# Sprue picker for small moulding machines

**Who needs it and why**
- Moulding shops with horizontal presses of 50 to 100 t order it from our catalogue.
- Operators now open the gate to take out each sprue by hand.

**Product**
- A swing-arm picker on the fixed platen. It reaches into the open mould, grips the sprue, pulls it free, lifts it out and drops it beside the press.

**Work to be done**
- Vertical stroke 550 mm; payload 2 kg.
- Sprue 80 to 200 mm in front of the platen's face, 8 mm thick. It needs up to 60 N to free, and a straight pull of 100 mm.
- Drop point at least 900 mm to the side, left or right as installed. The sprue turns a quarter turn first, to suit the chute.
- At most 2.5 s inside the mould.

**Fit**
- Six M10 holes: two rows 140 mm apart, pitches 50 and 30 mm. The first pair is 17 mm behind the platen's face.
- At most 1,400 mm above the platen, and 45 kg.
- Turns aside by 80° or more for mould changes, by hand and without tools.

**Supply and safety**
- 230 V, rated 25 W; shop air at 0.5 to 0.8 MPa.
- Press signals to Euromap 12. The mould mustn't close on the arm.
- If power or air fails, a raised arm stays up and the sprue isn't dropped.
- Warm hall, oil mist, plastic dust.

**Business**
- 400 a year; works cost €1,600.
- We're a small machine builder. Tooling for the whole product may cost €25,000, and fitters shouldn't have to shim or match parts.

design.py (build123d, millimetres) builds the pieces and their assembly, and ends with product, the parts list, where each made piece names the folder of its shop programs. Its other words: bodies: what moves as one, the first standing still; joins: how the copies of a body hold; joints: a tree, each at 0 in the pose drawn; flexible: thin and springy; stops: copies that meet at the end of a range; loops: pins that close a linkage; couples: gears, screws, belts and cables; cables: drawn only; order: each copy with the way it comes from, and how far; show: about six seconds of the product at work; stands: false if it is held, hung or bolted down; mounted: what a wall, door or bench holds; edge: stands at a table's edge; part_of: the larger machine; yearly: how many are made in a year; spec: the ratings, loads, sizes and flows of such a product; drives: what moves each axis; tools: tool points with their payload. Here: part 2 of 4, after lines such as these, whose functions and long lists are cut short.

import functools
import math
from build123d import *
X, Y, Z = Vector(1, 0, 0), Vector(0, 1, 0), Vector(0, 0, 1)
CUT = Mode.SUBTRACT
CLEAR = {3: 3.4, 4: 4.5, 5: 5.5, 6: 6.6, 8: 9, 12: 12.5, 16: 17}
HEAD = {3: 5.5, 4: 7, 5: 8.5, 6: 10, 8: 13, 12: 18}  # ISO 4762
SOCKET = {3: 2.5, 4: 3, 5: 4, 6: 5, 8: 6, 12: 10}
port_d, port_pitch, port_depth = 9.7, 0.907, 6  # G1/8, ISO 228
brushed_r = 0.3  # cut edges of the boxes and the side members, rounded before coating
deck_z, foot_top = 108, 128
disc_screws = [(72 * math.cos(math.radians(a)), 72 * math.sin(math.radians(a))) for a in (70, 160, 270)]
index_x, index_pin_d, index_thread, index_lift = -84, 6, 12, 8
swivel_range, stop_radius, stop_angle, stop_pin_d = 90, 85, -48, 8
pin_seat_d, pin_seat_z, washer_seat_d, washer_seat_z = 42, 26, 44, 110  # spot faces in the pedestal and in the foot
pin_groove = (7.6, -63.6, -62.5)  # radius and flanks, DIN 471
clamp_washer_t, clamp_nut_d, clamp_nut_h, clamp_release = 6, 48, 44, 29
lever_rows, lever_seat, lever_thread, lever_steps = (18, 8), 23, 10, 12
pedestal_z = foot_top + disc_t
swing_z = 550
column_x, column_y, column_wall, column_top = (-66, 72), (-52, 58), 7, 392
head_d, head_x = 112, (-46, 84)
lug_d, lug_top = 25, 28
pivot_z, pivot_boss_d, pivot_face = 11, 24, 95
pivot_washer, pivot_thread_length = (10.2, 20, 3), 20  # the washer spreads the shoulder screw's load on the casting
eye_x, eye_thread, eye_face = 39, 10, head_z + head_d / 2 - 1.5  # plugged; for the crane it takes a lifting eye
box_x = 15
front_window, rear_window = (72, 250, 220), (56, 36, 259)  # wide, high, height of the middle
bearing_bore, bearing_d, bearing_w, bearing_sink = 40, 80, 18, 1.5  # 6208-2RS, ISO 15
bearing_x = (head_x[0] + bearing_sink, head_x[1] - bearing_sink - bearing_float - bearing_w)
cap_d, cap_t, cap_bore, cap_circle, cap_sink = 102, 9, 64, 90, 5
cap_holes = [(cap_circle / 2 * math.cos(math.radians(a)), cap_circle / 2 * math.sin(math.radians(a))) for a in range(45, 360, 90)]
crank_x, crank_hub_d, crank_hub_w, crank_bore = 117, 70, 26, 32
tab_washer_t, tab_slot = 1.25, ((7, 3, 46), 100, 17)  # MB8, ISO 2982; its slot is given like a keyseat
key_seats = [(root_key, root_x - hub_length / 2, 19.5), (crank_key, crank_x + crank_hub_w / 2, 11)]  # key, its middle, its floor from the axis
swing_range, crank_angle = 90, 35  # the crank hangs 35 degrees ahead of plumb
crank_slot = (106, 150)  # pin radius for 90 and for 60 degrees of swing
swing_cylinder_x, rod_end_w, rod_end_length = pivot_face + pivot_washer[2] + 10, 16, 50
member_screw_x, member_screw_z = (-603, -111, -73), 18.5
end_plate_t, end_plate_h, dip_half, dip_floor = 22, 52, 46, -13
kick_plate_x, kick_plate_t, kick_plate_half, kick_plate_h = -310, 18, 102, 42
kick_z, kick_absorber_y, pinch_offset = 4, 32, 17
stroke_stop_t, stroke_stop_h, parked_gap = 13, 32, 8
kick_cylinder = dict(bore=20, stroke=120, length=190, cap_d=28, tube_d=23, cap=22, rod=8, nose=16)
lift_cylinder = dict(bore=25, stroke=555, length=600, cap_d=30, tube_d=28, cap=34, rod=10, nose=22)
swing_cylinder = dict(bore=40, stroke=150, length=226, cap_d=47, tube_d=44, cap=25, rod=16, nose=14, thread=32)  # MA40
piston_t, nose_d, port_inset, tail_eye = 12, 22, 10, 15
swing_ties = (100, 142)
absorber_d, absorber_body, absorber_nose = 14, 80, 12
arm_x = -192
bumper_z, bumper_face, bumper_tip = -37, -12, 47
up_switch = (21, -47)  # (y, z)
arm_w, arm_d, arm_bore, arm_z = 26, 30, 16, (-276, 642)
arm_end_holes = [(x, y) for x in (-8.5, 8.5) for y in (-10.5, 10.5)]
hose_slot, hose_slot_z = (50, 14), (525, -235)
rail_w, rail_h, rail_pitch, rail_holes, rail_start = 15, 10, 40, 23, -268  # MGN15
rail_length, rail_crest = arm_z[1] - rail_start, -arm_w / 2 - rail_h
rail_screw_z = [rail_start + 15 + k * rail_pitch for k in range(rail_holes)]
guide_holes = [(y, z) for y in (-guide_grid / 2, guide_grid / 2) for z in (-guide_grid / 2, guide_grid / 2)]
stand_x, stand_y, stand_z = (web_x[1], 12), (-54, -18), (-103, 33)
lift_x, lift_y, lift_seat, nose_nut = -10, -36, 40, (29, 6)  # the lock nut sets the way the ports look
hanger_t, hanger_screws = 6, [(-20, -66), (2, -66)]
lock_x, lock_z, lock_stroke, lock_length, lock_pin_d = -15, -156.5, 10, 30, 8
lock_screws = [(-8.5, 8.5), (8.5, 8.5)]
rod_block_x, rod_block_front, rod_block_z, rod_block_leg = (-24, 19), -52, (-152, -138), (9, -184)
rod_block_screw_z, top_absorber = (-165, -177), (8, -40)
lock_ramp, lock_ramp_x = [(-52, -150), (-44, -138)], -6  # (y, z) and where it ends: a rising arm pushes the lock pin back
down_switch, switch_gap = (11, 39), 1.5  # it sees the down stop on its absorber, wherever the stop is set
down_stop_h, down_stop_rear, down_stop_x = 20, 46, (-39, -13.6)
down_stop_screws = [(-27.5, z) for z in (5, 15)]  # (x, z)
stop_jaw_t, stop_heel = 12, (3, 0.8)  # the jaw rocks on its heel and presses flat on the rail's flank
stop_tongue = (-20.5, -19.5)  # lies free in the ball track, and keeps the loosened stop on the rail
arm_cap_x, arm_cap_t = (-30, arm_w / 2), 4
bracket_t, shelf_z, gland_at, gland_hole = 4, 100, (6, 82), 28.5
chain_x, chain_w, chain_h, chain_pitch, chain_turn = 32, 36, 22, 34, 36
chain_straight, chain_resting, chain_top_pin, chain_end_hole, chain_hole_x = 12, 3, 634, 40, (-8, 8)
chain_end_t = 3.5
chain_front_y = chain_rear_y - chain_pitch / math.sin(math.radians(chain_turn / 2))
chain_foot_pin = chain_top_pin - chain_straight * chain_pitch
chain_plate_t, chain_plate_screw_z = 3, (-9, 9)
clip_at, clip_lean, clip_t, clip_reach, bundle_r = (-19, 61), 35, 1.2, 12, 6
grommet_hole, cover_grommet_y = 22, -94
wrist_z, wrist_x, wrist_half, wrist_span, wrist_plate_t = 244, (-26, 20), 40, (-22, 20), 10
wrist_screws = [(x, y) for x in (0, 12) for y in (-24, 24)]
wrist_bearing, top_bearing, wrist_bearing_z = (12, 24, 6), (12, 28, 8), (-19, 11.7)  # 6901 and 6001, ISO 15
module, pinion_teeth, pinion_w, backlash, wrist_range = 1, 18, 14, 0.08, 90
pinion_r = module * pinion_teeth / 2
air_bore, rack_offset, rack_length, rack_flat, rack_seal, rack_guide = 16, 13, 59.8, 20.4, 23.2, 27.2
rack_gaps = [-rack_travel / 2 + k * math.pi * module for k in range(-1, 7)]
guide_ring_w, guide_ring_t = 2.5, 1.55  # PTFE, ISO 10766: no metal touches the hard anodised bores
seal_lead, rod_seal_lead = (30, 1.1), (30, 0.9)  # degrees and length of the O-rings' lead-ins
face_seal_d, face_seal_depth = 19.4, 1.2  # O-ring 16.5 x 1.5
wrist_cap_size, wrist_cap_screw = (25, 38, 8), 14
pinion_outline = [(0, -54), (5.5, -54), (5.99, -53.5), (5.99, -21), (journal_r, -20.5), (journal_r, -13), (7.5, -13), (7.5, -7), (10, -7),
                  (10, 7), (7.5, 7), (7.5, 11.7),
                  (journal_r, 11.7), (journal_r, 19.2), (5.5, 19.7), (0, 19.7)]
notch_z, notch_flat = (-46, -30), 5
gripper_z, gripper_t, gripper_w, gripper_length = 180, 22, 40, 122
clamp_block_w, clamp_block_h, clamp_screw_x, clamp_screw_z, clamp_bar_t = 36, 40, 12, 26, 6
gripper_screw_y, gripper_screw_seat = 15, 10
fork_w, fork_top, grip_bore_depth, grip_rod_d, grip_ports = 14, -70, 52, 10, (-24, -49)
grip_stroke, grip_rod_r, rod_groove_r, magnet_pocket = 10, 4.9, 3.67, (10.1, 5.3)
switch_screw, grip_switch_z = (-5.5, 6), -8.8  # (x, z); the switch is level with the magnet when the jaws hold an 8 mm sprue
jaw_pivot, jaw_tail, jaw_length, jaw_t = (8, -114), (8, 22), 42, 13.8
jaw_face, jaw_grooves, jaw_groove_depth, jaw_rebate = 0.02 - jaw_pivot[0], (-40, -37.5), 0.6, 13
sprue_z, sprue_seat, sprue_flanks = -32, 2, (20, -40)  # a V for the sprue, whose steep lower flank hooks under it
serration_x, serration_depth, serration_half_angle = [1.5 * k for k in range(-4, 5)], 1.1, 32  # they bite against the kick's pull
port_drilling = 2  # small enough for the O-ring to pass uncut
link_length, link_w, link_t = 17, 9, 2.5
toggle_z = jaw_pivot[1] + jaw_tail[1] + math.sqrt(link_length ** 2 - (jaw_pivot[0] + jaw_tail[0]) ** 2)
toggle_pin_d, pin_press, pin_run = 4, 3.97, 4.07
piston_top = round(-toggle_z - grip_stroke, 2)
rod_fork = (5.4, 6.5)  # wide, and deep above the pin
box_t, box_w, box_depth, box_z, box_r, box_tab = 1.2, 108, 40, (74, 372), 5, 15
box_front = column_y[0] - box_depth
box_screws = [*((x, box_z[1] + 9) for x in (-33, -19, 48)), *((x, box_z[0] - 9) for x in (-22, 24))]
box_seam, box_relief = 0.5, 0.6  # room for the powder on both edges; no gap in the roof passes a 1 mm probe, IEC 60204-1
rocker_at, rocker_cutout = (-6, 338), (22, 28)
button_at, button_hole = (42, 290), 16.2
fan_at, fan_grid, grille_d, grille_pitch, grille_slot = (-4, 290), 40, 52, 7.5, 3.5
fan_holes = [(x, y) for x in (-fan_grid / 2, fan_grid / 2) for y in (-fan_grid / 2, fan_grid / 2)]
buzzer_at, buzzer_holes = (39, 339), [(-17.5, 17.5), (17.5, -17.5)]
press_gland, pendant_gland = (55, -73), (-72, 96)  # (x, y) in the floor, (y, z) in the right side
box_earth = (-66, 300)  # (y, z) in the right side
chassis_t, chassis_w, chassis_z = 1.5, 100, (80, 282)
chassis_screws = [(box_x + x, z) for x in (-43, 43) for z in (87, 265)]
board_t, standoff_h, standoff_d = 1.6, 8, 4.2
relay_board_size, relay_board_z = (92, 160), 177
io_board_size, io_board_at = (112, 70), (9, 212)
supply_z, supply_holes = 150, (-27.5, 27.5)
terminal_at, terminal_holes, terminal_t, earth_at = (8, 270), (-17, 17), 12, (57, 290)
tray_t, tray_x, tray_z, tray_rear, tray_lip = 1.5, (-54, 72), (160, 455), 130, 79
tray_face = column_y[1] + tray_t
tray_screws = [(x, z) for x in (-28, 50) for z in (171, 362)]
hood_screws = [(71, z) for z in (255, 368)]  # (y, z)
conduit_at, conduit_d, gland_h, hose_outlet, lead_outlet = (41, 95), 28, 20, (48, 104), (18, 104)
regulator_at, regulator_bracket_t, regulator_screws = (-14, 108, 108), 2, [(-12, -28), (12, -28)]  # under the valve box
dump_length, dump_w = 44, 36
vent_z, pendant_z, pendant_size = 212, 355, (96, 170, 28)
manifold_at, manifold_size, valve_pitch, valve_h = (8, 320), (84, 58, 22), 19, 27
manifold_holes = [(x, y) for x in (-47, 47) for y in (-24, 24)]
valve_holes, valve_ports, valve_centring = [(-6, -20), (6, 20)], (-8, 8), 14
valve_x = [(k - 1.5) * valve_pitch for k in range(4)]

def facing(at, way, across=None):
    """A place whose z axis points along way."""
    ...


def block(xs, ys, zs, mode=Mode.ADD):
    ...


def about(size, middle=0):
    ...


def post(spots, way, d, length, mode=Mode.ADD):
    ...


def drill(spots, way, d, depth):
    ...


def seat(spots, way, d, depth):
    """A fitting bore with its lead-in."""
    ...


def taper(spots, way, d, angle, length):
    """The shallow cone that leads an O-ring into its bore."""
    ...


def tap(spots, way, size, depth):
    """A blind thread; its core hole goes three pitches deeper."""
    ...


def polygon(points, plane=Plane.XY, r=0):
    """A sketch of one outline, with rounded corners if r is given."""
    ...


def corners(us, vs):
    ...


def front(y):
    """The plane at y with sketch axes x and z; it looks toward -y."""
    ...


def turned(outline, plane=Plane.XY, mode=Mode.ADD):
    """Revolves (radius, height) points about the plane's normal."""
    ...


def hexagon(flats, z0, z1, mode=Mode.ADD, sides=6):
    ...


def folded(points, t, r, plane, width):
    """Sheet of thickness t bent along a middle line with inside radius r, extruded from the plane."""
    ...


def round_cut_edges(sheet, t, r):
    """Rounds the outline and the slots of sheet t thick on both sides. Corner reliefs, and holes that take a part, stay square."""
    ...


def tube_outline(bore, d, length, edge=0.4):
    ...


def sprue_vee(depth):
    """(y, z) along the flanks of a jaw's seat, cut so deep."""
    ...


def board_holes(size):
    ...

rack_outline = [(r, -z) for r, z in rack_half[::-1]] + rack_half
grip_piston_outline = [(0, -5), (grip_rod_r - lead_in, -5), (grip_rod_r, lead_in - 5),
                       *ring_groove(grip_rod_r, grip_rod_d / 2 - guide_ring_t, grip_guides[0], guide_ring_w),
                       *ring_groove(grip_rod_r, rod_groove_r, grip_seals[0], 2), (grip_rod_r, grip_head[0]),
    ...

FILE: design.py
# ======== Arm
def arm_section():
    with BuildSketch(mode=Mode.PRIVATE) as section:
        RectangleRounded(arm_w, arm_d, 1.5)
        Circle(arm_bore / 2, mode=CUT)
    return section.sketch


def make_arm_profile():
    with BuildPart() as profile:
        extrude(Pos(0, 0, arm_z[0]) * arm_section(), arm_z[1] - arm_z[0])
        drill([(0, 0, z) for z in rail_screw_z], -X, 3, arm_w)
        drill([(0, 0, z) for z in rod_block_screw_z], -Y, 5, arm_d)
        drill([(0, 0, up_switch[1]), *((0, 0, chain_top_pin - chain_end_hole + z) for z in chain_plate_screw_z)], Y, 5, arm_d)
        for z, way in zip(arm_z, (Z, -Z)):
            tap([(x, y, z) for x, y in arm_end_holes], way, 4, 12)
        with BuildSketch(Plane.YZ), Locations(*((0, z) for z in hose_slot_z)):
            SlotOverall(*hose_slot, rotation=90)
        extrude(amount=arm_w, mode=CUT)
    return profile.part


def make_rod_block():
    back, (z0, z1), (leg_t, leg_end) = -arm_d / 2, rod_block_z, rod_block_leg
    with BuildPart() as rod_block:
        block(rod_block_x, (rod_block_front, back), rod_block_z)
        block(about(arm_w - 4), (back - leg_t, back), (leg_end, z0))
        chamfer(rod_block.edges().filter_by(Axis.Z).group_by(Axis.Y)[0], 3)
        extrude(polygon([*lock_ramp, (rod_block_front, z1)], Plane.YZ.offset(lock_ramp_x)), rod_block_x[0] - lock_ramp_x, mode=CUT)
        drill([(lift_x, lift_y, z0)], Z, lift_cylinder["rod"], z1 - z0)  # M10 x 1.25
        drill([(*top_absorber, z0)], Z, absorber_d, z1 - z0)
        drill([(0, back, z) for z in rod_block_screw_z], -Y, CLEAR[5], leg_t)
    return rod_block.part


def make_down_stop():
    (back, mouth), flank, nose = down_stop_x, rail_w / 2, down_switch[0] + 5
    with BuildPart() as stop:
        with BuildSketch() as plan:
            add(polygon([(back, stop_heel[1] - flank), (mouth, stop_heel[1] - flank), (mouth, 32), (nose, 32), (nose, down_stop_rear),
                         (back, down_stop_rear)]))
            fillet([v for v in plan.vertices() if abs(v.Y - 32) < 1], 5.5)
        extrude(amount=down_stop_h)
        block((rail_crest - 0.1, 0), about(rail_w), (0, down_stop_h), CUT)
        drill([(x, down_stop_rear, z) for x, z in down_stop_screws], -Y, CLEAR[5], down_stop_rear + flank)
    return stop.part


def make_stop_jaw():
    back, flank = down_stop_x[0], -rail_w / 2
    with BuildPart() as jaw:
        block(down_stop_x, (flank - stop_jaw_t, flank), (0, down_stop_h))
        for xs in ((back, back + stop_heel[0]), stop_tongue):
            block(xs, (flank, flank + stop_heel[1]), (0, down_stop_h))
        drill([(x, flank, z) for x, z in down_stop_screws], -Y, 5, stop_jaw_t)
    return jaw.part


def make_arm_cap():
    """Shuts the rail's upper end, and backs the down stop at the full travel."""
    with BuildPart() as cap:
        extrude(polygon(corners(arm_cap_x, about(arm_d + 4)), r=2), arm_cap_t)
        drill([(x, y, 0) for x, y in arm_end_holes], Z, CLEAR[4], arm_cap_t)
    return cap.part


def make_chain_plate():
    with BuildPart() as plate:
        extrude(polygon(corners((-10, chain_x + chain_w / 2), about(34)), front(chain_plate_t), 3), chain_plate_t)
        drill([(0, 0, z) for z in chain_plate_screw_z], Y, CLEAR[5], chain_plate_t)
        drill([(chain_x + x, 0, 0) for x in chain_hole_x], Y, CLEAR[4], chain_plate_t)
    return plate.part


# ======== Wrist
def make_wrist_plate():
    with BuildPart() as plate:
        extrude(polygon(corners(wrist_x, about(2 * wrist_half)), r=1), wrist_plate_t)
        drill([(0, 0, 0)], Z, arm_bore + 0.5, wrist_plate_t)
        drill([(x, y, 0) for x, y in arm_end_holes], Z, CLEAR[4], wrist_plate_t)
        drill([(x, y, 0) for x, y in arm_end_holes], Z, 8, 4.5)
        drill([(x, y, 0) for x, y in wrist_screws], Z, CLEAR[5], wrist_plate_t)
    return plate.part


def make_wrist_housing():
    z0, z1 = wrist_span
    with BuildPart() as housing:
        block(wrist_x, about(2 * wrist_half), wrist_span)
        seat([(0, 0, z1)], -Z, top_bearing[1], z1 - wrist_bearing_z[1])
        drill([(0, 0, z1)], -Z, wrist_bearing[1], z1 - wrist_bearing_z[0])
        drill([(0, 0, z0)], Z, 20, 10)
        tap([(x, y, z1) for x, y in wrist_screws], -Z, 5, 12)
        turned(corners((0, air_bore / 2), about(2 * wrist_half)), Plane((-rack_offset, 0, 0), X, Y), CUT)
        for s in (-1, 1):
            drill([(-rack_offset, s * wrist_half, 0)], -s * Y, face_seal_d, face_seal_depth)
            taper([(-rack_offset, s * (wrist_half - face_seal_depth), 0)], -s * Y, air_bore, *seal_lead)
            tap([(-rack_offset, s * wrist_half, z) for z in about(2 * wrist_cap_screw)], -s * Y, 4, 10)
    return housing.part


def make_wrist_cap():
    w, h, t = wrist_cap_size
    with BuildPart() as cap:
        extrude(polygon(corners(about(w), about(h)), r=3), t)
        drill([(0, y, 0) for y in about(2 * wrist_cap_screw)], Z, CLEAR[4], t)
        drill([(0, 0, 0)], Z, 5, t)  # M5 air port
        drill([(0, 0, 0)], Z, 11, 1)  # lets the air behind the piston
    return cap.part


def make_rack_piston():
    line, flank = rack_offset - pinion_r, math.tan(math.radians(20))
    half = math.pi * module / 4 + backlash / 2
    with BuildPart() as rack:
        turned(rack_outline)
        block((line + module, air_bore), about(air_bore), about(2 * rack_flat), CUT)
        for z in rack_gaps:
            side = [(line + h, half + h * flank) for h in (-1.25 * module, 1.1 * module)]
            extrude(polygon([(x, z + w) for x, w in side] + [(x, z - w) for x, w in side[::-1]], front(0)), air_bore, both=True, mode=CUT)
    return rack.part


def make_pinion_shaft():
    pressure = math.radians(20)
    base, root = pinion_r * math.cos(pressure), pinion_r - 1.25 * module

    def flank(r, side):
        """A point of the involute that bounds the gap on the x axis."""
        roll = math.acos(min(base / r, 1))
        angle = (math.pi * module / 2 + backlash) / (2 * pinion_r) + math.tan(roll) - roll - math.tan(pressure) + pressure
        return r * math.cos(angle), side * r * math.sin(angle)

    radii = [base + (pinion_r + 1.3 * module - base) * k / 5 for k in range(6)]
    with BuildSketch() as gap:
        with BuildLine():
            for side in (-1, 1):
                Spline(*(flank(r, side) for r in radii))
            Polyline(flank(base, -1), flank(root, -1), flank(root, 1), flank(base, 1))
            Line(flank(radii[-1], -1), flank(radii[-1], 1))
        make_face()
    with BuildPart() as pinion:
        turned(pinion_outline)
        with BuildSketch(), PolarLocations(0, pinion_teeth, 180 / pinion_teeth):
            add(gap.sketch)
        extrude(amount=pinion_w / 2, both=True, mode=CUT)
        block(about(20), (-10, -notch_flat), notch_z, CUT)
    return pinion.part


# ======== Gripper
def make_clamp_block():
    step = 0.5 - notch_flat  # the bar bears on the shaft's flat, 0.5 clear of this face
    with BuildPart() as clamp:
        extrude(polygon(corners(about(clamp_block_w), about(gripper_w)), r=3), clamp_block_h)
        seat([(0, 0, clamp_block_h)], -Z, wrist_bearing[0], gripper_z + clamp_block_h - wrist_z - pinion_outline[0][1])
        drill([(0, y, 0) for y in about(2 * gripper_screw_y)], Z, CLEAR[4], clamp_block_h)
        drill([(0, y, gripper_screw_seat) for y in about(2 * gripper_screw_y)], Z, 7.6, clamp_block_h)
        block(about(clamp_block_w), (-gripper_w, step), about(notch_z[1] - notch_z[0] + 0.2, clamp_screw_z), CUT)
        tap([(x, step, clamp_screw_z) for x in about(2 * clamp_screw_x)], Y, 5, 12)
        tap([(switch_screw[0], -gripper_w / 2, switch_screw[1])], Y, 4, 8.5)
    return clamp.part


def make_clamp_bar():
    with BuildPart() as bar:
        extrude(polygon(corners(about(clamp_block_w), about(notch_z[1] - notch_z[0] - 0.4)), r=2), clamp_bar_t)
        drill([(x, 0, 0) for x in about(2 * clamp_screw_x)], Z, CLEAR[5], clamp_bar_t)
    return bar.part


def make_gripper_body():
    with BuildPart() as body:
        block(about(gripper_t), about(gripper_w), (-gripper_length, 0))
        chamfer(body.edges().filter_by(Axis.X).group_by(Axis.Z)[0], 5)
        with BuildSketch(front(0)), Locations((0, fork_top)):
            RectangleRounded(fork_w, gripper_length, 5.5, align=(Align.CENTER, Align.MAX))
        extrude(amount=gripper_w, both=True, mode=CUT)
        drill([(0, 0, 0)], -Z, face_seal_d, face_seal_depth)
        drill([(0, 0, 0)], -Z, air_bore, grip_bore_depth)
        drill([(0, 0, 0)], -Z, grip_rod_d, 5 - fork_top)
        taper([(0, 0, -face_seal_depth)], -Z, air_bore, *seal_lead)
        taper([(0, 0, -grip_bore_depth)], -Z, grip_rod_d, *rod_seal_lead)
        tap([(0, y, 0) for y in about(2 * gripper_screw_y)], -Z, 4, 12)
        tap([(0, -gripper_w / 2, z) for z in grip_ports], Y, 5, 6)  # M5 air ports
        drill([(0, 0, z) for z in grip_ports], -Y, port_drilling, gripper_w)
        drill([(-gripper_t, y, jaw_pivot[1]) for y in about(2 * jaw_pivot[0])], X, pin_press, 2 * gripper_t)
        drill([(-gripper_t, 0, toggle_z)], X, 6, 2 * gripper_t)  # the way in for the toggle pin
    return body.part


def make_gripper_piston():
    with BuildPart() as piston:
        turned(grip_piston_outline)
        block(about(rod_fork[0]), about(air_bore), (-10, rod_fork[1]), CUT)
        drill([(-air_bore, 0, 0)], X, pin_press, 2 * air_bore)
        drill([(0, 0, piston_top)], -Z, *magnet_pocket)
    return piston.part


def make_jaw():
    face, (tail_y, tail_z) = jaw_face, jaw_tail
    height = serration_depth + 0.6
    half = height * math.tan(math.radians(serration_half_angle))
    with BuildPart() as jaw:
        with BuildSketch(Plane.YZ) as side:
            add(polygon([(face, -jaw_length), (face + 5, -jaw_length), (6.5, -6), (tail_y + 6, tail_z + 3.5), (tail_y - 3, tail_z + 6.5),
                         (-6.5, 3), (-6.5, -12), (face, -20)]))
            fillet([v for v in side.vertices() if v.Y > tail_z], 4)
            fillet([v for v in side.vertices() if -15 < v.Y < 5], 10)
        extrude(amount=jaw_t / 2, both=True)
        block((0, jaw_t), (-20, 20), (jaw_rebate, 40), CUT)
        drill([(-jaw_t, 0, 0)], X, pin_run, 2 * jaw_t)
        drill([(-jaw_t, *jaw_tail)], X, pin_press, 2 * jaw_t)
        with BuildSketch(Plane.YZ) as vee:
            add(polygon(sprue_vee(sprue_seat)))
            fillet(vee.vertices().sort_by(Axis.X)[-1], 3)
        extrude(amount=jaw_t, both=True, mode=CUT)
        for x in serration_x:
            loft([polygon([(x, y), (x - half, y - height), (x + half, y - height)], Plane.XY.offset(z))
                  for y, z in sprue_vee(sprue_seat + serration_depth)], ruled=True, mode=CUT)
        for z in jaw_grooves:
            extrude(polygon([(face + jaw_groove_depth, z), (face - 1, z + jaw_groove_depth + 1), (face - 1, z - jaw_groove_depth - 1)],
                            Plane.YZ), jaw_t, both=True, mode=CUT)
    return jaw.part


def make_toggle_link():
    with BuildPart() as link:
        with BuildSketch(), Locations((link_length / 2, 0)):
            SlotCenterToCenter(link_length, link_w)
        extrude(amount=link_t)
        drill([(0, 0, 0), (link_length, 0, 0)], Z, pin_run, link_t)
    return link.part


# ======== Boxes and boards
def make_control_box(edge_r=brushed_r):
    t, (z0, z1) = box_t, box_z
    y, back, (x0, x1) = box_front + t / 2, column_y[0], about(box_w - t, box_x)
    flat, ear = box_w - 2 * (box_r + t + box_relief), box_front + t + box_seam
    with BuildPart() as box:
        folded([(x0, back), (x0, y), (x1, y), (x1, back)], t, box_r, Plane.XY.offset(z0 + t + box_seam), z1 - z0 - 2 * (t + box_seam))
        for z, out in ((z0, -1), (z1, 1)):  # roof and floor lie over the sides' edges
            level = z - out * t / 2
            block(about(flat + 2 * box_relief, box_x), (box_front, back), (z, z - out * 3), CUT)
            folded([(y, z - out * 10), (y, level), (y + 10, level)], t, t, Plane.YZ.offset(box_x - flat / 2), flat)
            folded([(box_front + box_r + t, level), (back - t / 2, level), (back - t / 2, z + out * box_tab)], t, t,
                   Plane.YZ.offset(box_x - box_w / 2), box_w)
            with BuildSketch(Plane.XY.offset(z)):
                add(polygon(corners(about(box_w, box_x), (box_front, box_front + 20)), r=box_r + t))
                add(polygon(corners(about(box_w, box_x), (box_front, ear))), mode=CUT)
                add(polygon(corners(about(flat + 2 * box_relief, box_x), (box_front, box_front + 3))), mode=CUT)
            extrude(amount=-out * t)
        with BuildSketch(front(box_front + t)):
            with Locations(rocker_at):
                Rectangle(rocker_cutout[0] + 0.2, rocker_cutout[1] + 0.2)
            with Locations(button_at):
                Circle(button_hole / 2)
            with Locations(buzzer_at):
                Circle(2.5)
                with Locations(*buzzer_holes):
                    Circle(CLEAR[3] / 2)
            with Locations(fan_at):
                with Locations(*fan_holes):
                    Circle(CLEAR[3] / 2)
                for row, count in zip(range(-3, 4), (1, 2, 3, 2, 3, 2, 1)):
                    chord = 2 * math.sqrt((grille_d / 2) ** 2 - (row * grille_pitch) ** 2)
                    with Locations((0, row * grille_pitch)), GridLocations(chord / count, 0, count, 1):
                        SlotOverall(chord / count - 2, grille_slot)
        extrude(amount=t, mode=CUT)
        drill([(x, back, z) for x, z in box_screws], -Y, CLEAR[4], t)
        drill([(*press_gland, z0)], Z, 16.2, t)
        drill([(box_x + box_w / 2, *pendant_gland)], -X, 16.2, t)
        drill([(box_x + box_w / 2, *box_earth)], -X, CLEAR[4], t)
        round_cut_edges(box, t, edge_r)
    return box.part


def make_chassis_plate():
    with BuildPart() as plate:
        extrude(polygon(corners(about(chassis_w), chassis_z), front(0), 3), chassis_t)
        drill([(x - box_x, 0, z) for x, z in chassis_screws], -Y, CLEAR[4], chassis_t)
        drill([(x, 0, relay_board_z + z) for x, z in board_holes(relay_board_size)], -Y, standoff_d, chassis_t)
        drill([(0, 0, supply_z + z) for z in supply_holes] + [(terminal_at[0] + x, 0, terminal_at[1]) for x in terminal_holes], -Y,
              CLEAR[3], chassis_t)
    return plate.part


def make_valve_tray(edge_r=brushed_r):
    t, (x0, x1), (z0, z1) = tray_t, tray_x, tray_z
    y, back = tray_face - t / 2, column_y[1]
    with BuildPart() as tray:
        folded([(tray_rear, z0 + t / 2), (y, z0 + t / 2), (y, z1 - t / 2), (tray_rear, z1 - t / 2)], t, t, Plane.YZ.offset(x0 + 4),
               x1 - x0 - 8)
        folded([(x0 + t / 2, tray_lip), (x0 + t / 2, y), (x1 - t / 2, y), (x1 - t / 2, tray_lip)], t, t, Plane.XY.offset(z0 + 4),
               z1 - z0 - 8)
        for zs in ((z0, z0 + t), (z1 - t, z1)):
            block((x0 + 0.3, x1 - 0.3), (back + 5, tray_rear), zs)
        drill([(x, back, z) for x, z in tray_screws], Y, CLEAR[5], t)
        drill([(manifold_at[0] - x, back, manifold_at[1] + z) for x, z in manifold_holes], Y, CLEAR[4], t)
        drill([(io_board_at[0] + x, back, io_board_at[1] + z) for x, z in board_holes(io_board_size)], Y, standoff_d, t)
        drill([(box_x, back, rear_window[2])], Y, grommet_hole, t)
        drill([(x0, y, z) for y, z in hood_screws], X, 5.4, x1 - x0)  # clinch nuts M4
        drill([(*conduit_at, z1)], -Z, gland_hole, t)
        drill([(*hose_outlet, z0), (*lead_outlet, z0)], Z, grommet_hole, t)
        round_cut_edges(tray, t, edge_r)
    return tray.part


def make_valve_cover(edge_r=brushed_r):
    t, (z0, z1) = box_t, tray_z
    x0, x1, rear = tray_x[0] - t / 2, tray_x[1] + t / 2, tray_rear + 1 + t / 2
    with BuildPart() as cover:
        folded([(x0, tray_face), (x0, rear), (x1, rear), (x1, tray_face)], t, t, Plane.XY.offset(z0), z1 - z0)
        drill([(x0 - t, y, z) for y, z in hood_screws], X, 5, x1 - x0 + 2 * t)
        with BuildSketch(front(rear + t)), Locations(((x0 + x1) / 2, vent_z)), GridLocations(44, 10, 2, 6):
            SlotOverall(36, 4)  # exhaust and cooling air leave here
        extrude(amount=2 * t, mode=CUT)
        round_cut_edges(cover, t, edge_r)
    return cover.part


def bare_board(size):
    with BuildPart() as board:
        block(about(size[0]), about(size[1]), (0, board_t))
        drill([(x, y, 0) for x, y in board_holes(size)], Z, 3.2, board_t)
    return board.part


def make_relay_board():
    return bare_board(relay_board_size)


def make_io_board():
    return bare_board(io_board_size)


# ======== Bought parts, to their catalogue sizes
def shank(d, length):
    return [(0, -length), (d / 2 - 0.4, -length), (d / 2, 0.4 - length), (d / 2, 0)]


def make_cap_screw(d, length):
    r = HEAD[d] / 2
    with BuildPart() as screw:
        turned([*shank(d, length), (r, 0), (r, 0.9 * d), (r - 0.08 * d, d), (0, d)])
        hexagon(SOCKET[d], 0.45 * d, d, CUT)
    return screw.part


def make_button_screw(d, length):
    r, h = 0.95 * d, 0.55 * d
    with BuildPart() as screw:
        turned([*shank(d, length), (r, 0), (r, 0.15 * h), (0.9 * r, 0.4 * h), (0.42 * r, h), (0, h)])
        hexagon(0.6 * d, 0.4 * h, h, CUT)
    return screw.part


def make_countersunk_screw(d, length):
    with BuildPart() as screw:
        turned([*shank(d, length)[:3], (d / 2, -0.62 * d), (1.12 * d, 0), (0, 0)])
        hexagon(d * 2 / 3, -0.44 * d, 0, CUT)
    return screw.part


def make_hexagon_screw(d, length):
    with BuildPart() as screw:
        turned([*shank(d, length), (0, 0)])
        hexagon(1.5 * d, 0, 0.625 * d)
    return screw.part


def make_set_screw(d, length):
    with BuildPart() as screw:
        turned([*shank(d, length), (0, 0)])
        hexagon(d / 2, -d / 2, 0, CUT)
    return screw.part


def make_shoulder_screw():
    with BuildPart() as screw:
        turned([*shank(10, pivot_thread_length), (5.98, 0), (5.98, 20), (9, 20), (9, 28), (8, 29), (0, 29)])
        hexagon(6, 24, 29, CUT)
    return screw.part


def make_nut(d, flats, h):
    with BuildPart() as nut:
        hexagon(flats, 0, h)
        drill([(0, 0, 0)], Z, d, h)
    return nut.part


def make_ring(bore, d, h):
    with BuildPart() as ring:
        turned(corners((bore / 2, d / 2), (0, h)))
    return ring.part


def make_dowel(d, length):
    with BuildPart() as dowel:
        turned(tube_outline(0, d, length, min(0.5, length / 15)))
    return dowel.part


def make_o_ring(bore, cord):
    with BuildPart() as ring:
        Torus((bore + cord) / 2, cord / 2)
    return ring.part


def make_key(w, h, length):
    with BuildPart() as key:
        with BuildSketch():
            SlotOverall(length - 0.2, w)
        extrude(amount=h)
    return key.part


def make_shaft_nut():
    with BuildPart() as nut:
        turned([(20, 0), (25, 0), (29, 2.3), (29, 9), (20, 9)])
        with PolarLocations(29, 4):
            Box(5, 6, 20, mode=CUT)
    return nut.part


def make_tab_washer():
    """Its tongue lies in the shaft's slot, and one tooth is bent into a slot of the nut."""
    t = tab_washer_t
    with BuildPart() as washer:
        turned([(20.1, -t), (25.3, -t), (31, 2.6 - t), (30.5, 2.5), (25.1, 0), (20.1, 0)])
        with PolarLocations(30, 13, 180 / 13):
            Box(8, 6.5, 10, mode=CUT)
        block((27.85, 32), about(10), (-t, 4), CUT)
        block((26.6, 27.85), about(5.8), (0, 5))
        block((17.5, 21), about(6), (-t, 0))
    return washer.part


def make_eye_plug():
    with BuildPart() as plug:
        turned([*shank(eye_thread, 7), (7, 0), (7, 1), (6.5, 1.5), (0, 1.5)])
        hexagon(5, -2.5, 1.5, CUT)
    return plug.part


def make_circlip(bore, d, t):
    with BuildPart() as clip:
        turned(corners((bore / 2, d / 2), (0, t)))
        block((0, d), about(d / 6), (0, t), CUT)
    return clip.part


def make_index_sleeve():
    with BuildPart() as sleeve:
        post([(0, 0, 0)], -Z, index_thread, 22)
        hexagon(14, 0, 6)
        post([(0, 0, 6)], Z, 13, 10)
        drill([(0, 0, -22)], Z, index_pin_d + 0.05, 40)
        drill([(0, 0, -18)], Z, 8.1, 4 + index_lift)
    return sleeve.part


def make_index_pin():
    with BuildPart() as pin:
        turned([*shank(index_pin_d, lug_top + 6)[:3], (3, -18), (4, -18), (4, -14), (3, -14), (3, 16.2), (5.5, 16.2), (5.5, 22), (0, 22)])
        post([(-0.5, 0, 19)], Vector(-1, 0, 2).normalized(), 8, 18)
    return pin.part


def cylinder_barrel(bore, stroke, length, cap_d, tube_d, cap, rod, nose, thread=nose_d):
    """Front face at z = 0, the nose below it, both ports toward +x."""
    r, wall = cap_d / 2, (length - stroke - piston_t) / 2
    turned([(0, -nose), (thread / 2, -nose), (thread / 2, 0), (r, 0), (r, cap), (tube_d / 2, cap), (tube_d / 2, length - cap),
            (r, length - cap), (r, length - 1), (r - 1, length), (0, length)])
    drill([(0, 0, wall - 0.1)], Z, bore, stroke + piston_t + 0.2)
    drill([(0, 0, -nose)], Z, rod + 0.06, nose + wall)
    for z in (port_inset, length - port_inset):
        block((r - 1, cap_d), about(cap_d), about(2 * port_inset, z), CUT)
        drill([(r - 1, 0, z)], -X, port_d, port_depth + 1)


def make_barrel(cylinder):
    with BuildPart() as barrel:
        cylinder_barrel(**cylinder)
    return barrel.part


def make_swing_barrel():
    eye = swing_cylinder["length"] + tail_eye
    with BuildPart() as barrel:
        cylinder_barrel(**swing_cylinder)
        block(about(24), about(19.6), (swing_cylinder["length"], eye))
        post([(0, -9.8, eye)], Y, 24, 19.6)
        drill([(0, -10, eye)], Y, 12.02, 20)
    return barrel.part


def make_piston_rod(cylinder, reach, thread, thread_length, travel=None):
    """Drawn in; its tip stands reach beyond the barrel's front face."""
    wall, r, head = (cylinder["length"] + (travel or cylinder["stroke"]) - piston_t) / 2, cylinder["rod"] / 2, cylinder["bore"] / 2 - 0.03
    with BuildPart() as rod:
        turned([(0, thread_length - reach), (r, thread_length - reach), (r, wall), (head, wall), (head, wall + piston_t),
                (0, wall + piston_t)])
        post([(0, 0, -reach)], Z, thread, thread_length)
    return rod.part


def make_rod_end():
    """Its eye's axis is z; the shank points to +x."""
    with BuildPart() as end:
        Cylinder(16, 12)
        turned([(0, 13), (6, 13), (6, 17), (8.7, 22), (8.7, 43), (11, 43), (11, rod_end_length), (0, rod_end_length)],
               Plane((0, 0, 0), Y, X))
        Sphere(11.13, mode=CUT)
        drill([(rod_end_length, 0, 0)], -X, 12, 24)
    return end.part


def make_rod_end_ball():
    with BuildPart() as ball:
        Sphere(11.1)
        Box(30, 30, rod_end_w, mode=Mode.INTERSECT)
        Cylinder(6.02, 30, mode=CUT)
    return ball.part


def make_floating_joint():
    with BuildPart() as joint:
        turned([*shank(8, 14), (0, 0)])
        hexagon(13, 0, 6)
        post([(0, 0, 6)], Z, 11, 4)
        post([(0, 0, 10)], Z, 22, 20)
        hexagon(13, 30, 44)
        drill([(0, 0, 44)], -Z, 8, 13)
    return joint.part


def make_absorber():
    with BuildPart() as body:
        post([(0, 0, -absorber_nose)], -Z, absorber_d, absorber_body)
        drill([(0, 0, -absorber_nose)], -Z, 4, 20)
    return body.part


def make_absorber_plunger():
    with BuildPart() as plunger:
        turned([(0, -absorber_nose - 20), (2, -absorber_nose - 20), (2, -absorber_nose), (6, -absorber_nose), (6, -1), (5, 0), (0, 0)])
    return plunger.part


def make_speed_controller():
    with BuildPart() as valve:
        post([(0, 0, 0)], -Z, port_d, port_depth)
        hexagon(12, 0, 6)
        turned([(0, 6), (7, 6), (7, 20), (4, 22), (4, 25), (2, 25), (2, 31), (4.5, 31), (4.5, 37), (0, 37)])
        post([(0, 0, 13)], X, 12, 24)
        drill([(24, 0, 13)], -X, 6.1, 14)
    return valve.part


def make_elbow(thread, hose, second=0):
    """Push-in elbow with its mouth toward +x; a branch tee has a second mouth opposite."""
    with BuildPart() as elbow:
        post([(0, 0, 0)], -Z, thread, 4 if thread == 5 else port_depth)
        hexagon(thread + 3, 0, 3)
        post([(0, 0, 3)], Z, hose + 5.6, 8 + hose / 2)
        post([(-16 if second else 0, 0, 9)], X, hose + 5, 32 if second else 16)
        drill([(16, 0, 9)], -X, hose + 0.1, 11)
        if second:
            drill([(-16, 0, 9)], X, second + 0.1, 11)
        drill([(0, 0, 10.4)], -Z, 2.5, 20)
        drill([(16, 0, 9)], -X, 2, 32 if second else 16)
    return elbow.part


def make_small_speed_controller():
    with BuildPart() as valve:
        add(make_elbow(5, 4))
        turned([(0, 13), (3.5, 13), (3.5, 15.5), (1.5, 15.5), (1.5, 19), (3, 19), (3, 23), (0, 23)])
    return valve.part


def make_twin_elbow():
    """Two mouths toward +x, one above the other."""
    with BuildPart() as elbow:
        add(make_elbow(port_d, 6))
        post([(0, 0, 13)], Z, 9.6, 8.5)
        post([(0, 0, 17.5)], X, 7.5, 16)
        drill([(16, 0, 17.5)], -X, 4.1, 11)
    return elbow.part


def make_clinch_nut():
    with BuildPart() as nut:
        turned([(2, -0.9), (2.7, -0.9), (2.7, 0), (3.95, 0), (3.95, 2), (2, 2)])
    return nut.part


def make_throttle():
    """In-line flow control; its hose runs along x."""
    with BuildPart() as valve:
        block(about(28), (-16, -4), (0, 26))
        block(about(12), (-4, 5), (0, 6))
        post([(0, -10, 26)], Z, 5, 3)
        post([(0, -10, 29)], Z, 10, 7)
        drill([(0, 0, 0)], Z, 4.3, 6)
        drill([(-14, -10, 21)], X, 4.1, 28)
    return valve.part


def make_lock_cylinder():
    with BuildPart() as body:
        hexagon(31, 0, lock_length, sides=8)
        drill([(0, 0, 0)], Z, lock_pin_d + 0.06, 8)
        drill([(0, 0, 6)], Z, 16, 6 + lock_stroke)
        drill([(x, y, 0) for x, y in lock_screws], Z, 4.3, lock_length)
        drill([(15.5, 0, 7)], -X, 5, 5)
    return body.part


def make_lock_pin():
    with BuildPart() as pin:
        turned([*shank(lock_pin_d, hanger_t + lock_stroke - 0.5)[:3], (lock_pin_d / 2, 6), (7.97, 6), (7.97, 12), (0, 12)])
    return pin.part


def rail_section(play):
    """MGN15 rail, its base at x = 0 and its crest toward -x."""
    w = rail_w / 2 + play
    side = [(play * 100, w), (-5.5, w), (-6.5, w - 1), (-7.5, w - 1), (-8.5, w), (-rail_h - play, w)]
    return polygon(side + [(x, -y) for x, y in side[::-1]])


def make_rail():
    holes = [(-rail_h, 0, z - rail_start) for z in rail_screw_z]
    with BuildPart() as rail:
        extrude(rail_section(0), rail_length)
        drill(holes, X, 3.5, rail_h)
        drill(holes, X, 6, 4.5)
    return rail.part


def make_guide_block():
    with BuildPart() as guide:
        block((-16, -4), about(32), about(43.4))
        block((-15.5, -4), about(31), about(58.8))
        extrude(rail_section(0.02), 30, both=True, mode=CUT)
        drill([(-16, y, z) for y, z in guide_holes], X, 3, 4)
    return guide.part


def chain_plates(xs, pin, z0, z1):
    """A pair of side plates with round ends about the pin."""
    for s in (-1, 1):
        block((s * xs[0], s * xs[1]), about(chain_h), (z0, z1))
        post([(s * xs[0], 0, pin)], s * X, chain_h - 0.2, xs[1] - xs[0])


def chain_piece(length, eyes, pins):
    """Drag chain from z = 0 to length, with eyes at its start and pins at its end; it bends toward +y."""
    w, h = chain_w / 2, chain_h / 2
    z0, z1 = (h + 0.5) * eyes, length - (h + 0.5) * pins
    block(about(chain_w), about(chain_h), (z0, z1))
    block(about(chain_w - 10.8), (-h, h - 2), (0.25, length - 0.25))
    block(about(chain_w - 10.4), (2 - h, h - 2), (-1, length + 1), CUT)
    if eyes:
        chain_plates((w - 2.5, w), 0, 0, z0)
        drill([(-w, 0, 0)], X, 6.2, chain_w)
    if pins:
        chain_plates((w - 5.2, w - 2.7), length, z1, length)
        for s in (-1, 1):
            post([(s * (w - 2.7), 0, length)], s * X, 6, 2.5)


def make_chain_link():
    with BuildPart() as link:
        chain_piece(chain_pitch, True, True)
        block(about(13), (-chain_h, 0), about(3, chain_pitch / 2), CUT)
    return link.part


def make_chain_end(moving):
    length = chain_end_hole + 6
    z = chain_end_hole if moving else 6
    with BuildPart() as end:
        chain_piece(length, moving, not moving)
        block(about(chain_w), about(chain_h), about(12, z), CUT)
        block(about(chain_w), (-chain_h / 2, chain_end_t - chain_h / 2), about(12, z))
        drill([(x, -chain_h / 2, z) for x in chain_hole_x], Y, CLEAR[4], 5)
    return end.part


def make_cable_tie(tube_d, hose_d):
    """Round a cylinder and the hose that lies on its +x side."""
    r, hose, centre = tube_d / 2, hose_d / 2, (tube_d + hose_d) / 2 + 1.2
    lean = math.acos((r - hose) / centre)
    with BuildPart() as tie:
        for grow, mode in ((1, Mode.ADD), (0, CUT)):
            side = [(x + (radius + grow) * math.cos(lean), (radius + grow) * math.sin(lean)) for x, radius in ((0, r), (centre, hose))]
            with BuildSketch():
                Circle(r + grow)
                add(polygon(side + [(x, -y) for x, y in side[::-1]]))
                with Locations((centre, 0)):
                    Circle(hose + grow)
            extrude(amount=1.8, both=True, mode=mode)
        block((centre + hose + 0.3, centre + hose + 5), about(5), about(5.5))
    return tie.part


def make_hose_tie():
    with BuildPart() as tie:
        turned(corners((bundle_r, bundle_r + 1), about(3.6)))
        block((bundle_r + 0.3, bundle_r + 5), about(5), about(5.5))
    return tie.part


def make_hose_clip():
    """The hoses run along x."""
    loop = [(-4.5, -clip_reach, bundle_r + clip_t + 0.1)]
    with BuildPart() as clip:
        block(about(9), (-clip_reach, 4.5), (0, clip_t))
        post(loop, X, 2 * (bundle_r + clip_t), 9)
        drill(loop, X, 2 * bundle_r, 9)
        drill([(0, 0, 0)], Z, CLEAR[4], clip_t)
    return clip.part


def make_reed_switch():
    """Its sole is at x = 0; it senses at z = 0, where the band passes under it."""
    with BuildPart() as switch:
        block((0, 14), about(13), (-12, 24))
        post([(8, -9, z) for z in (-5, 15)], Y, 7, 18)
        block((0, 0.6), about(13), about(7), CUT)
    return switch.part


def make_proximity_switch():
    with BuildPart() as switch:
        post([(0, 0, 0)], -Z, 8, 50)
    return switch.part


def make_grip_switch():
    """It senses along z, 2 above its sole at x = 0."""
    with BuildPart() as switch:
        block((0, 6), (-gripper_w / 2 - 4, 5), (-4, 6.5))
        block((-4, 6), (-gripper_w / 2 - 4, -gripper_w / 2 - 1), (2, 11))
    return switch.part


def make_grip_switch_strap():
    (x, z), edge = switch_screw, gripper_t / 2
    with BuildPart() as strap:
        with BuildSketch(front(-gripper_w / 2)):
            add(polygon([(x - 5, z + 6), (x + 5, z + 6), (edge, 0), (edge, grip_switch_z + 2), (x - 5, -1)], r=1))
            with Locations(switch_screw):
                SlotCenterToCenter(4, CLEAR[4], rotation=90, mode=CUT)
        extrude(amount=1)
    return strap.part

def make_gland(thread, flats, length, bore):
    with BuildPart() as gland:
        post([(0, 0, 0)], -Z, thread, 8 if thread == 16 else 11)
        hexagon(flats, 0, 3.5)
        r = (flats + 2.2) / 2
        turned([(0, 3.5), (r - 3, 3.5), (r - 3, 5.5), (r, 5.5), (r, length - 6), (max(r - 3, bore / 2 + 1), length), (0, length)])
        drill([(0, 0, length)], -Z, bore, length - 6)
        drill([(0, 0, length)], -Z, min(bore, thread - 4), length + 12)
    return gland.part


def make_grommet(t):
    r = grommet_hole / 2
    with BuildPart() as grommet:
        turned([(r - 1.5, -1.5), (r + 2, -1.5), (r + 2, 0), (r, 0), (r, t), (r + 2, t), (r + 2, t + 1.5), (r - 1.5, t + 1.5)])
    return grommet.part


def make_manifold():
    w, h, t = manifold_size
    with BuildPart() as manifold:
        block(about(w), about(h), (0, t))
        block(about(w + 20), about(h), (0, 3.5))
        drill([(x, y, 0) for x, y in manifold_holes], Z, CLEAR[4], t)
        drill([(x + u, v, t) for x in valve_x for u, v in valve_holes], -Z, 3, 9)
        drill([(-w / 2, 0, t / 2)], X, port_d, w)
        drill([(w / 2, y, t / 2) for y in (-13, 13)], -X, port_d, 7)
    return manifold.part


def make_valve(centring):
    """Two-coil valve of the 18 mm series; the spool lies along y. A 5/3 valve is longer by its centring springs."""
    with BuildPart() as valve:
        block(about(18), about(56), (0, valve_h))
        for s, coil in ((-1, 42), (1, 42 + centring)):
            block(about(17), (s * 28, s * coil), (2, 25))
            block(about(18), (s * coil, s * (coil + 24)), (1, 24))
            post([(0, s * (coil + 24), 12)], s * Y, 12, 6)
        drill([(x, y, 0) for x, y in valve_holes], Z, 3.3, valve_h)
        drill([(0, y, valve_h) for y in valve_ports], -Z, port_d, port_depth + 1)
    return valve.part


def make_port_unit(d, length):
    """A silencer, plug or pressure switch on a G1/8 stud."""
    with BuildPart() as unit:
        post([(0, 0, 0)], -Z, port_d, port_depth)
        post([(0, 0, 0)], Z, d, length)
    return unit.part


def make_regulator():
    """Hangs by its neck, with its knob above; the inlet barb is at -x, the outlet at +x, the gauge toward +y."""
    with BuildPart() as unit:
        block(about(40), about(40), (-38, 0))
        turned([(0, -112), (4, -112), (4, -104), (13, -98), (16, -50), (18, -50), (18, -38), (14, -38), (14, 11), (12.5, 11), (12.5, 40),
                (0, 40)])
        post([(0, 20, -21)], Y, 38, 18)
        post([(-20, 0, -21)], -X, 10, 24)
        drill([(20, 0, -21)], -X, port_d, port_depth + 1)
    return unit.part


def make_regulator_bracket():
    t, wall = regulator_bracket_t, column_y[1] - regulator_at[1]
    with BuildPart() as bracket:
        folded([(wall + t / 2, -38), (wall + t / 2, t / 2), (20, t / 2)], t, t, Plane.YZ.offset(-20), 40)
        drill([(0, 0, 0)], Z, gland_hole, t)
        drill([(x, wall, z) for x, z in regulator_screws], Y, CLEAR[5], t)
    return bracket.part


def make_dump_valve():
    """Air runs along z. Its coil is toward +x, its silencer toward -y, and a port for the inlet's pressure toward +y."""
    half = dump_w / 2
    with BuildPart() as valve:
        post([(0, 0, 0)], -Z, port_d, port_depth)
        hexagon(14, 0, 4)
        block(about(dump_w), about(dump_w), (4, dump_length))
        block((half, half + 30), about(22), about(22, 26))
        post([(0, -half, 28)], -Y, 14, 16)
        drill([(0, 0, dump_length)], -Z, port_d, port_depth + 1)
        drill([(0, half, 16)], -Y, port_d, port_depth + 1)
    return valve.part


def make_hand_controller():
    w, h, t = pendant_size
    with BuildPart() as case:
        extrude(polygon(corners(about(w), about(h)), r=10), t)
        fillet(case.edges().group_by(Axis.Z)[-1], 4)
        block(about(70), (2, 40), (t - 1, t), CUT)
        with BuildSketch(Plane.XY.offset(t)), Locations((0, -40)), GridLocations(18, 17, 4, 4):
            RectangleRounded(14, 12, 2)
        extrude(amount=0.6)
    return case.part


def make_stop_button():
    with BuildPart() as button:
        turned([(0, 0), (9, 0), (9, 8), (15, 10), (15, 16), (10, 19), (0, 20)])
    return button.part


def make_power_unit():
    with BuildPart() as unit:
        block(about(52), (0, 34), (-48, 39))
        block(about(44), (4, 18), (39, 52))
        drill([(0, 0, z) for z in supply_holes], Y, 3, 6)
    return unit.part


def make_mains_terminal():
    with BuildPart() as terminal:
        block(about(42), about(20), (0, terminal_t))
        block(about(26.2), about(10.2), (4, terminal_t), CUT)
        block((6, 9.2), (0, 7), (4, terminal_t), CUT)
        drill([(x, 0, 0) for x in terminal_holes], Z, 3, 8)
    return terminal.part


def make_mains_plug():
    with BuildPart() as plug:
        block(about(26), about(10), (4.5 - terminal_t, 0))
        block((6.1, 9.1), (0, 6.8), (4.5 - terminal_t, 0))
        block(about(30), about(14), (0, 10))
    return plug.part


def make_rocker_frame():
    with BuildPart() as frame:
        block(about(rocker_cutout[0]), about(rocker_cutout[1]), (-20, 0))
        for s in (-1, 1):
            extrude(polygon([(s * 13.5, -1.3), (s * 14.6, -1.3), (s * 13.5, -10)], Plane.YZ), 4, both=True)
        block(about(27), about(32), (0, 2.5))
        block(about(16), about(21), (0, 3), CUT)
    return frame.part


def make_rocker():
    with BuildPart() as rocker:
        extrude(polygon([(-10.5, 0), (10.5, 0), (10.5, 3), (0, 4), (-10.5, 7)], Plane.YZ), 8, both=True)
    return rocker.part


def make_button():
    with BuildPart() as button:
        turned([(0, -26), (6, -26), (6, -14), (8, -14), (8, 0), (11, 0), (11, 4), (8.5, 5), (8, 8), (0, 9)])
    return button.part


def make_fan():
    with BuildPart() as fan:
        extrude(polygon(corners(about(50), about(50)), r=4), -10)
        drill([(0, 0, 0)], -Z, 47, 10)
        post([(0, 0, -1)], -Z, 22, 9)
        with Locations((0, 0, -5.5)), PolarLocations(17, 7):
            Box(14, 1, 8, rotation=(45, 0, 0))
        drill([(x, y, 0) for x, y in fan_holes], -Z, CLEAR[3], 10)
    return fan.part


def make_buzzer():
    with BuildPart() as buzzer:
        with BuildSketch():
            SlotCenterPoint((0, 0), buzzer_holes[0], 8)
        extrude(amount=-3)
        post([(0, 0, 0)], -Z, 36, 16)
        drill([(x, y, 0) for x, y in buzzer_holes], -Z, CLEAR[3], 5)
        drill([(0, 0, 0)], -Z, 4, 3)
    return buzzer.part


# ======== Where the links lie
PEDESTAL, BEAM, ARM = Pos(0, 0, pedestal_z), Pos(0, 0, swing_z), Pos(arm_x, 0, swing_z)
WRIST, GRIPPER, WORLD = Pos(arm_x, 0, wrist_z), Pos(arm_x, 0, gripper_z), Pos(0, 0, 0)
crank_way = -Z.rotate(Axis.X, -crank_angle)
crank_pin = Vector(swing_cylinder_x, 0, swing_z) + crank_way * crank_slot[0]
swing_pivot = Vector(swing_cylinder_x, 0, pedestal_z + pivot_z)
swing_way = (crank_pin - swing_pivot).normalized()
swing_back = swing_way.cross(X)
swing_eye = (crank_pin - swing_pivot).length - tail_eye - swing_cylinder["length"]
swing_reach, kick_reach, lift_reach = swing_eye - rod_end_length + 19, 41, lift_seat - rod_block_z[0]
SWING = facing(crank_pin - swing_way * swing_eye, -swing_way, swing_back)
KICK = BEAM * facing((kick_plate_x, 0, kick_z), -X, Z)
LIFT = ARM * facing((lift_x, lift_y, lift_seat), Z, -X)
CRANK = BEAM * facing((crank_x, 0, 0), X, crank_way)
LOCK = ARM * facing((lock_x, stand_y[0] - hanger_t, lock_z), -Y, X)
MANIFOLD = PEDESTAL * facing((manifold_at[0], tray_face, manifold_at[1]), Y, -X)
CHASSIS = PEDESTAL * Pos(box_x, column_y[0], 0)
RELAY = CHASSIS * facing((0, -standoff_h, relay_board_z), -Y, X)
IO = PEDESTAL * facing((io_board_at[0], column_y[1] + standoff_h, io_board_at[1]), Y, -X)
PANEL = PEDESTAL * facing((0, box_front, 0), -Y, X)
stroke_stop_x = arm_x + bumper_tip + parked_gap
reach_range = [member_screw_x[0] + end_plate_t / 2 - kick_plate_x, parked_gap]
working_reach = parked_gap - kick_cylinder["stroke"]

chain_headings = [0] * chain_straight + [chain_turn * (k + 0.5) for k in range(180 // chain_turn)] + [180]
chain_bends = [after - before for before, after in zip([0, *chain_headings], chain_headings)]
chain_places = [ARM * Pos(chain_x, chain_front_y, chain_foot_pin)]
for before, after in zip(chain_headings, chain_headings[1:]):
    chain_places.append(chain_places[-1] * Pos(0, 0, chain_pitch) * Rot(before - after, 0, 0))
chain_bodies = ["carriage"] * chain_resting + [f"chain link {k + 1}" for k in range(chain_resting, len(chain_places) - 1)] + ["arm"]


def spot(frame, at=(0, 0, 0)):
    return (frame * Pos(at)).position


def heading(frame, way=Z):
    return spot(frame, way) - spot(frame)


def listed(vector):
    return [round(v, 5) + 0.0 for v in vector]


# ======== Every copy with its link, in the order of assembly
places, bodies, order, joins = {}, {"foot": []}, [], []


def copies(body, piece, *where):
    """Places copies of a piece on a link, and gives their names."""
    first = len(places.setdefault(piece, []))
    places[piece] += where
    names = [f"{piece}-{first + k + 1}" for k in range(len(where))]
    bodies.setdefault(body, []).extend(names)
    return names


def put(steps, names, way, travel):
    steps.append({"put": names, "from": listed(way), "travel": travel})
    return names


def fit(steps, body, piece, where, travel, side=1):
    """Places copies and brings them in along their own z axis."""
    return put(steps, copies(body, piece, *where), heading(where[0]) * side, travel)


def screw(steps, body, piece, frame, spots, way):
    """Screws whose heads look along way."""
    return fit(steps, body, piece, [frame * facing(at, way) for at in spots], int(piece.rpartition("x")[2]) + 2)


def bolt(steps, body, piece, frame, spots, way, grip, *aside):
    """Screws with a nut behind the grip; the nuts are brought from aside."""
    screw(steps, body, piece, frame, spots, way)
    nuts = copies(body, "Nut " + piece.split()[-1].partition("x")[0], *(frame * facing(Vector(at) - way * grip, -way) for at in spots))
    steps.append({"put": nuts, "path": [listed(move) for move in (heading(frame, way) * -10, *aside)]})


def bring(steps, name, group, *path):
    """A group that was built aside goes in; path leads from its place outward."""
    steps += [{"group": name, "steps": group}, {"put": ["@" + name], "path": [listed(move) for move in path]}]


def join(names, other, how):
    joins.extend([name, other, how] for name in names)


def wrap(steps, names, how="tied"):
    steps.append({"put": names, "in_place": how})
    return names


def ports(frame, cylinder, mouths):
    """The places of a cylinder's front and rear speed controller."""
    return [frame * facing((cylinder["cap_d"] / 2 - 1, 0, z), X, mouth)
            for z, mouth in zip((port_inset, cylinder["length"] - port_inset), mouths)]


def reed_switch(steps, body, axis, tube_d, place):
    join(wrap(steps, copies(body, f"{axis} switch band", place * Pos(0, 0, -3.5)), "opened"), f"{axis} cylinder-1", "clamp")
    put(steps, copies(body, "Reed switch", place * Pos(tube_d / 2, 0, 0)), heading(place, X), 20)


def rack_end(steps, end):
    """Seal and guide ring on one end of the wrist's piston."""
    wrap(steps, copies("wrist rack", "Piston O-ring", end * Pos(0, 0, rack_seal)), "opened")
    wrap(steps, copies("wrist rack", "Piston guide ring", end * Pos(0, 0, rack_guide - guide_ring_w / 2)), "opened")


def absorber(steps, body, tip, nut_z, nut_side):
    put(steps, copies(body, "Shock absorber", tip) + copies(body, "Absorber plunger", tip), heading(tip) * nut_side, 100)
    fit(steps, body, "Thin nut M14", [tip * Pos(0, 0, nut_z)], 90, nut_side)


# Foot and swivel
put(order, copies("foot", "Foot", WORLD), Z, 10)
put(order, copies("foot", "Swivel disc", Pos(0, 0, foot_top)), Z, 30)
screw(order, "foot", "Countersunk screw M6x20", WORLD, [(x, y, pedestal_z - 0.48) for x, y in disc_screws], Z)
put(order, copies("pedestal", "Pedestal", PEDESTAL), Z, 30)
join(put(order, copies("pedestal", "Swivel stop pin", Rot(0, 0, stop_angle) * Pos(stop_radius, 0, pedestal_z - 9)), Z, 32), "Pedestal-1",
     "press")
order.append({"put": copies("foot", "Swivel pin", PEDESTAL * Pos(0, 0, pin_seat_z)), "path": [[0, 0, 175], [box_x, 0, 0], [0, -130, 0]]})
CLAMP = Pos(0, 0, washer_seat_z - clamp_washer_t - clamp_nut_h)
order.append({"put": copies("foot", "Clamp washer", CLAMP * Pos(0, 0, clamp_nut_h)), "path": [[0, 0, -36], [130, 0, 0]]})
wrap(order, copies("foot", "Pin circlip", PEDESTAL * Pos(0, 0, pin_seat_z + pin_groove[2] - 1)), "opened")
order.append({"put": copies("clamp", "Clamp nut", CLAMP), "path": [[0, 0, -30], [130, 0, 0]]})
fit(order, "clamp", "Clamp lever", [CLAMP * facing((lever_seat, 0, lever_rows[0]), X)], 100)
INDEX = PEDESTAL * Pos(index_x, 0, lug_top)
put(order, copies("pedestal", "Index sleeve", INDEX) + copies("index pin", "Index pin", INDEX), Z, 40)
put(order, copies("pedestal", "Eye plug", PEDESTAL * Pos(eye_x, 0, eye_face)), Z, 12)

# Swing shaft, cylinder and crank
wrap(order, copies("pedestal", "Bearing circlip", BEAM * facing((bearing_x[0] + bearing_w, 0, 0), X)), "opened")
for x, way in zip(bearing_x, (-X, X)):
    seated = BEAM * facing((x, 0, 0), X)
    put(order, copies("pedestal", "Swing bearing outer", seated) + copies("beam", "Swing bearing inner", seated), way, 100)
    if way == -X:
        put(order, copies("beam", "Swing shaft", BEAM * facing((0, 0, 0), X, Z)), -X, 260)
        fit(order, "beam", "Bearing spacer", [seated * Pos(0, 0, bearing_w)], 180)
SHAFT_LOCK = BEAM * facing((bearing_x[1] + bearing_w + tab_washer_t, 0, 0), X, Z)
fit(order, "beam", "Tab washer", [SHAFT_LOCK], 70)
fit(order, "beam", "Shaft nut", [SHAFT_LOCK], 70)
for x, way in zip(head_x, (-X, X)):
    CAP = BEAM * facing((x, 0, 0), way, Z)
    fit(order, "pedestal", "Bearing cap", [CAP], 90)
    screw(order, "pedestal", "Cap screw M5x12", CAP, [(u, v, cap_t - cap_sink) for u, v in cap_holes], Z)
for piece, (key, middle, floor) in zip(("Root key", "Crank key"), key_seats):
    fit(order, "beam", piece, [BEAM * Pos(middle, 0, floor)], 60)
steps = []
put(steps, copies("swing barrel", "Swing cylinder", SWING) + copies("swing rod", "Swing piston rod", SWING), X, 10)
fit(steps, "swing rod", "Thin nut M12", [SWING * Pos(0, 0, rod_end_length - swing_eye)], 30, -1)
EYE = facing(crank_pin, X, -swing_way)
put(steps, copies("swing rod", "Rod end", EYE) + copies("beam", "Rod end ball", EYE), swing_way, 25)
swing_ports = ports(SWING, swing_cylinder, (Z, -Z))
fit(steps, "swing barrel", "Speed controller", swing_ports, 10)
for z, way, side in zip(about(swing_cylinder["stroke"], swing_cylinder["length"] / 2), (Z, -Z), (X * 0.7 + Y, X + Y * 0.8)):
    reed_switch(steps, "swing barrel", "Swing", swing_cylinder["tube_d"], SWING * facing((0, 0, z), way, side))  # over the piston at its end
swing_tie_way = Vector(1, 1, 0).normalized()
join(wrap(steps, copies("swing barrel", "Swing cable tie", *(SWING * facing((0, 0, z), Z, swing_tie_way) for z in swing_ties))),
     "Swing cylinder-1", "tie")
screw(steps, "beam", "Hexagon screw M12x65", EYE, [(0, 0, -rod_end_w / 2)], -Z)
fit(steps, "beam", "Pin spacer", [EYE * Pos(0, 0, rod_end_w / 2)], 60)
PIVOT = PEDESTAL * facing((pivot_face, 0, pivot_z), X)
fit(steps, "pedestal", "Pivot screw", [PIVOT * Pos(0, 0, pivot_washer[2])], 50)
fit(steps, "pedestal", "Pivot washer", [PIVOT], 25, -1)
bring(order, "swing cylinder", steps, X * 120)
fit(order, "beam", "Crank", [CRANK], 60)
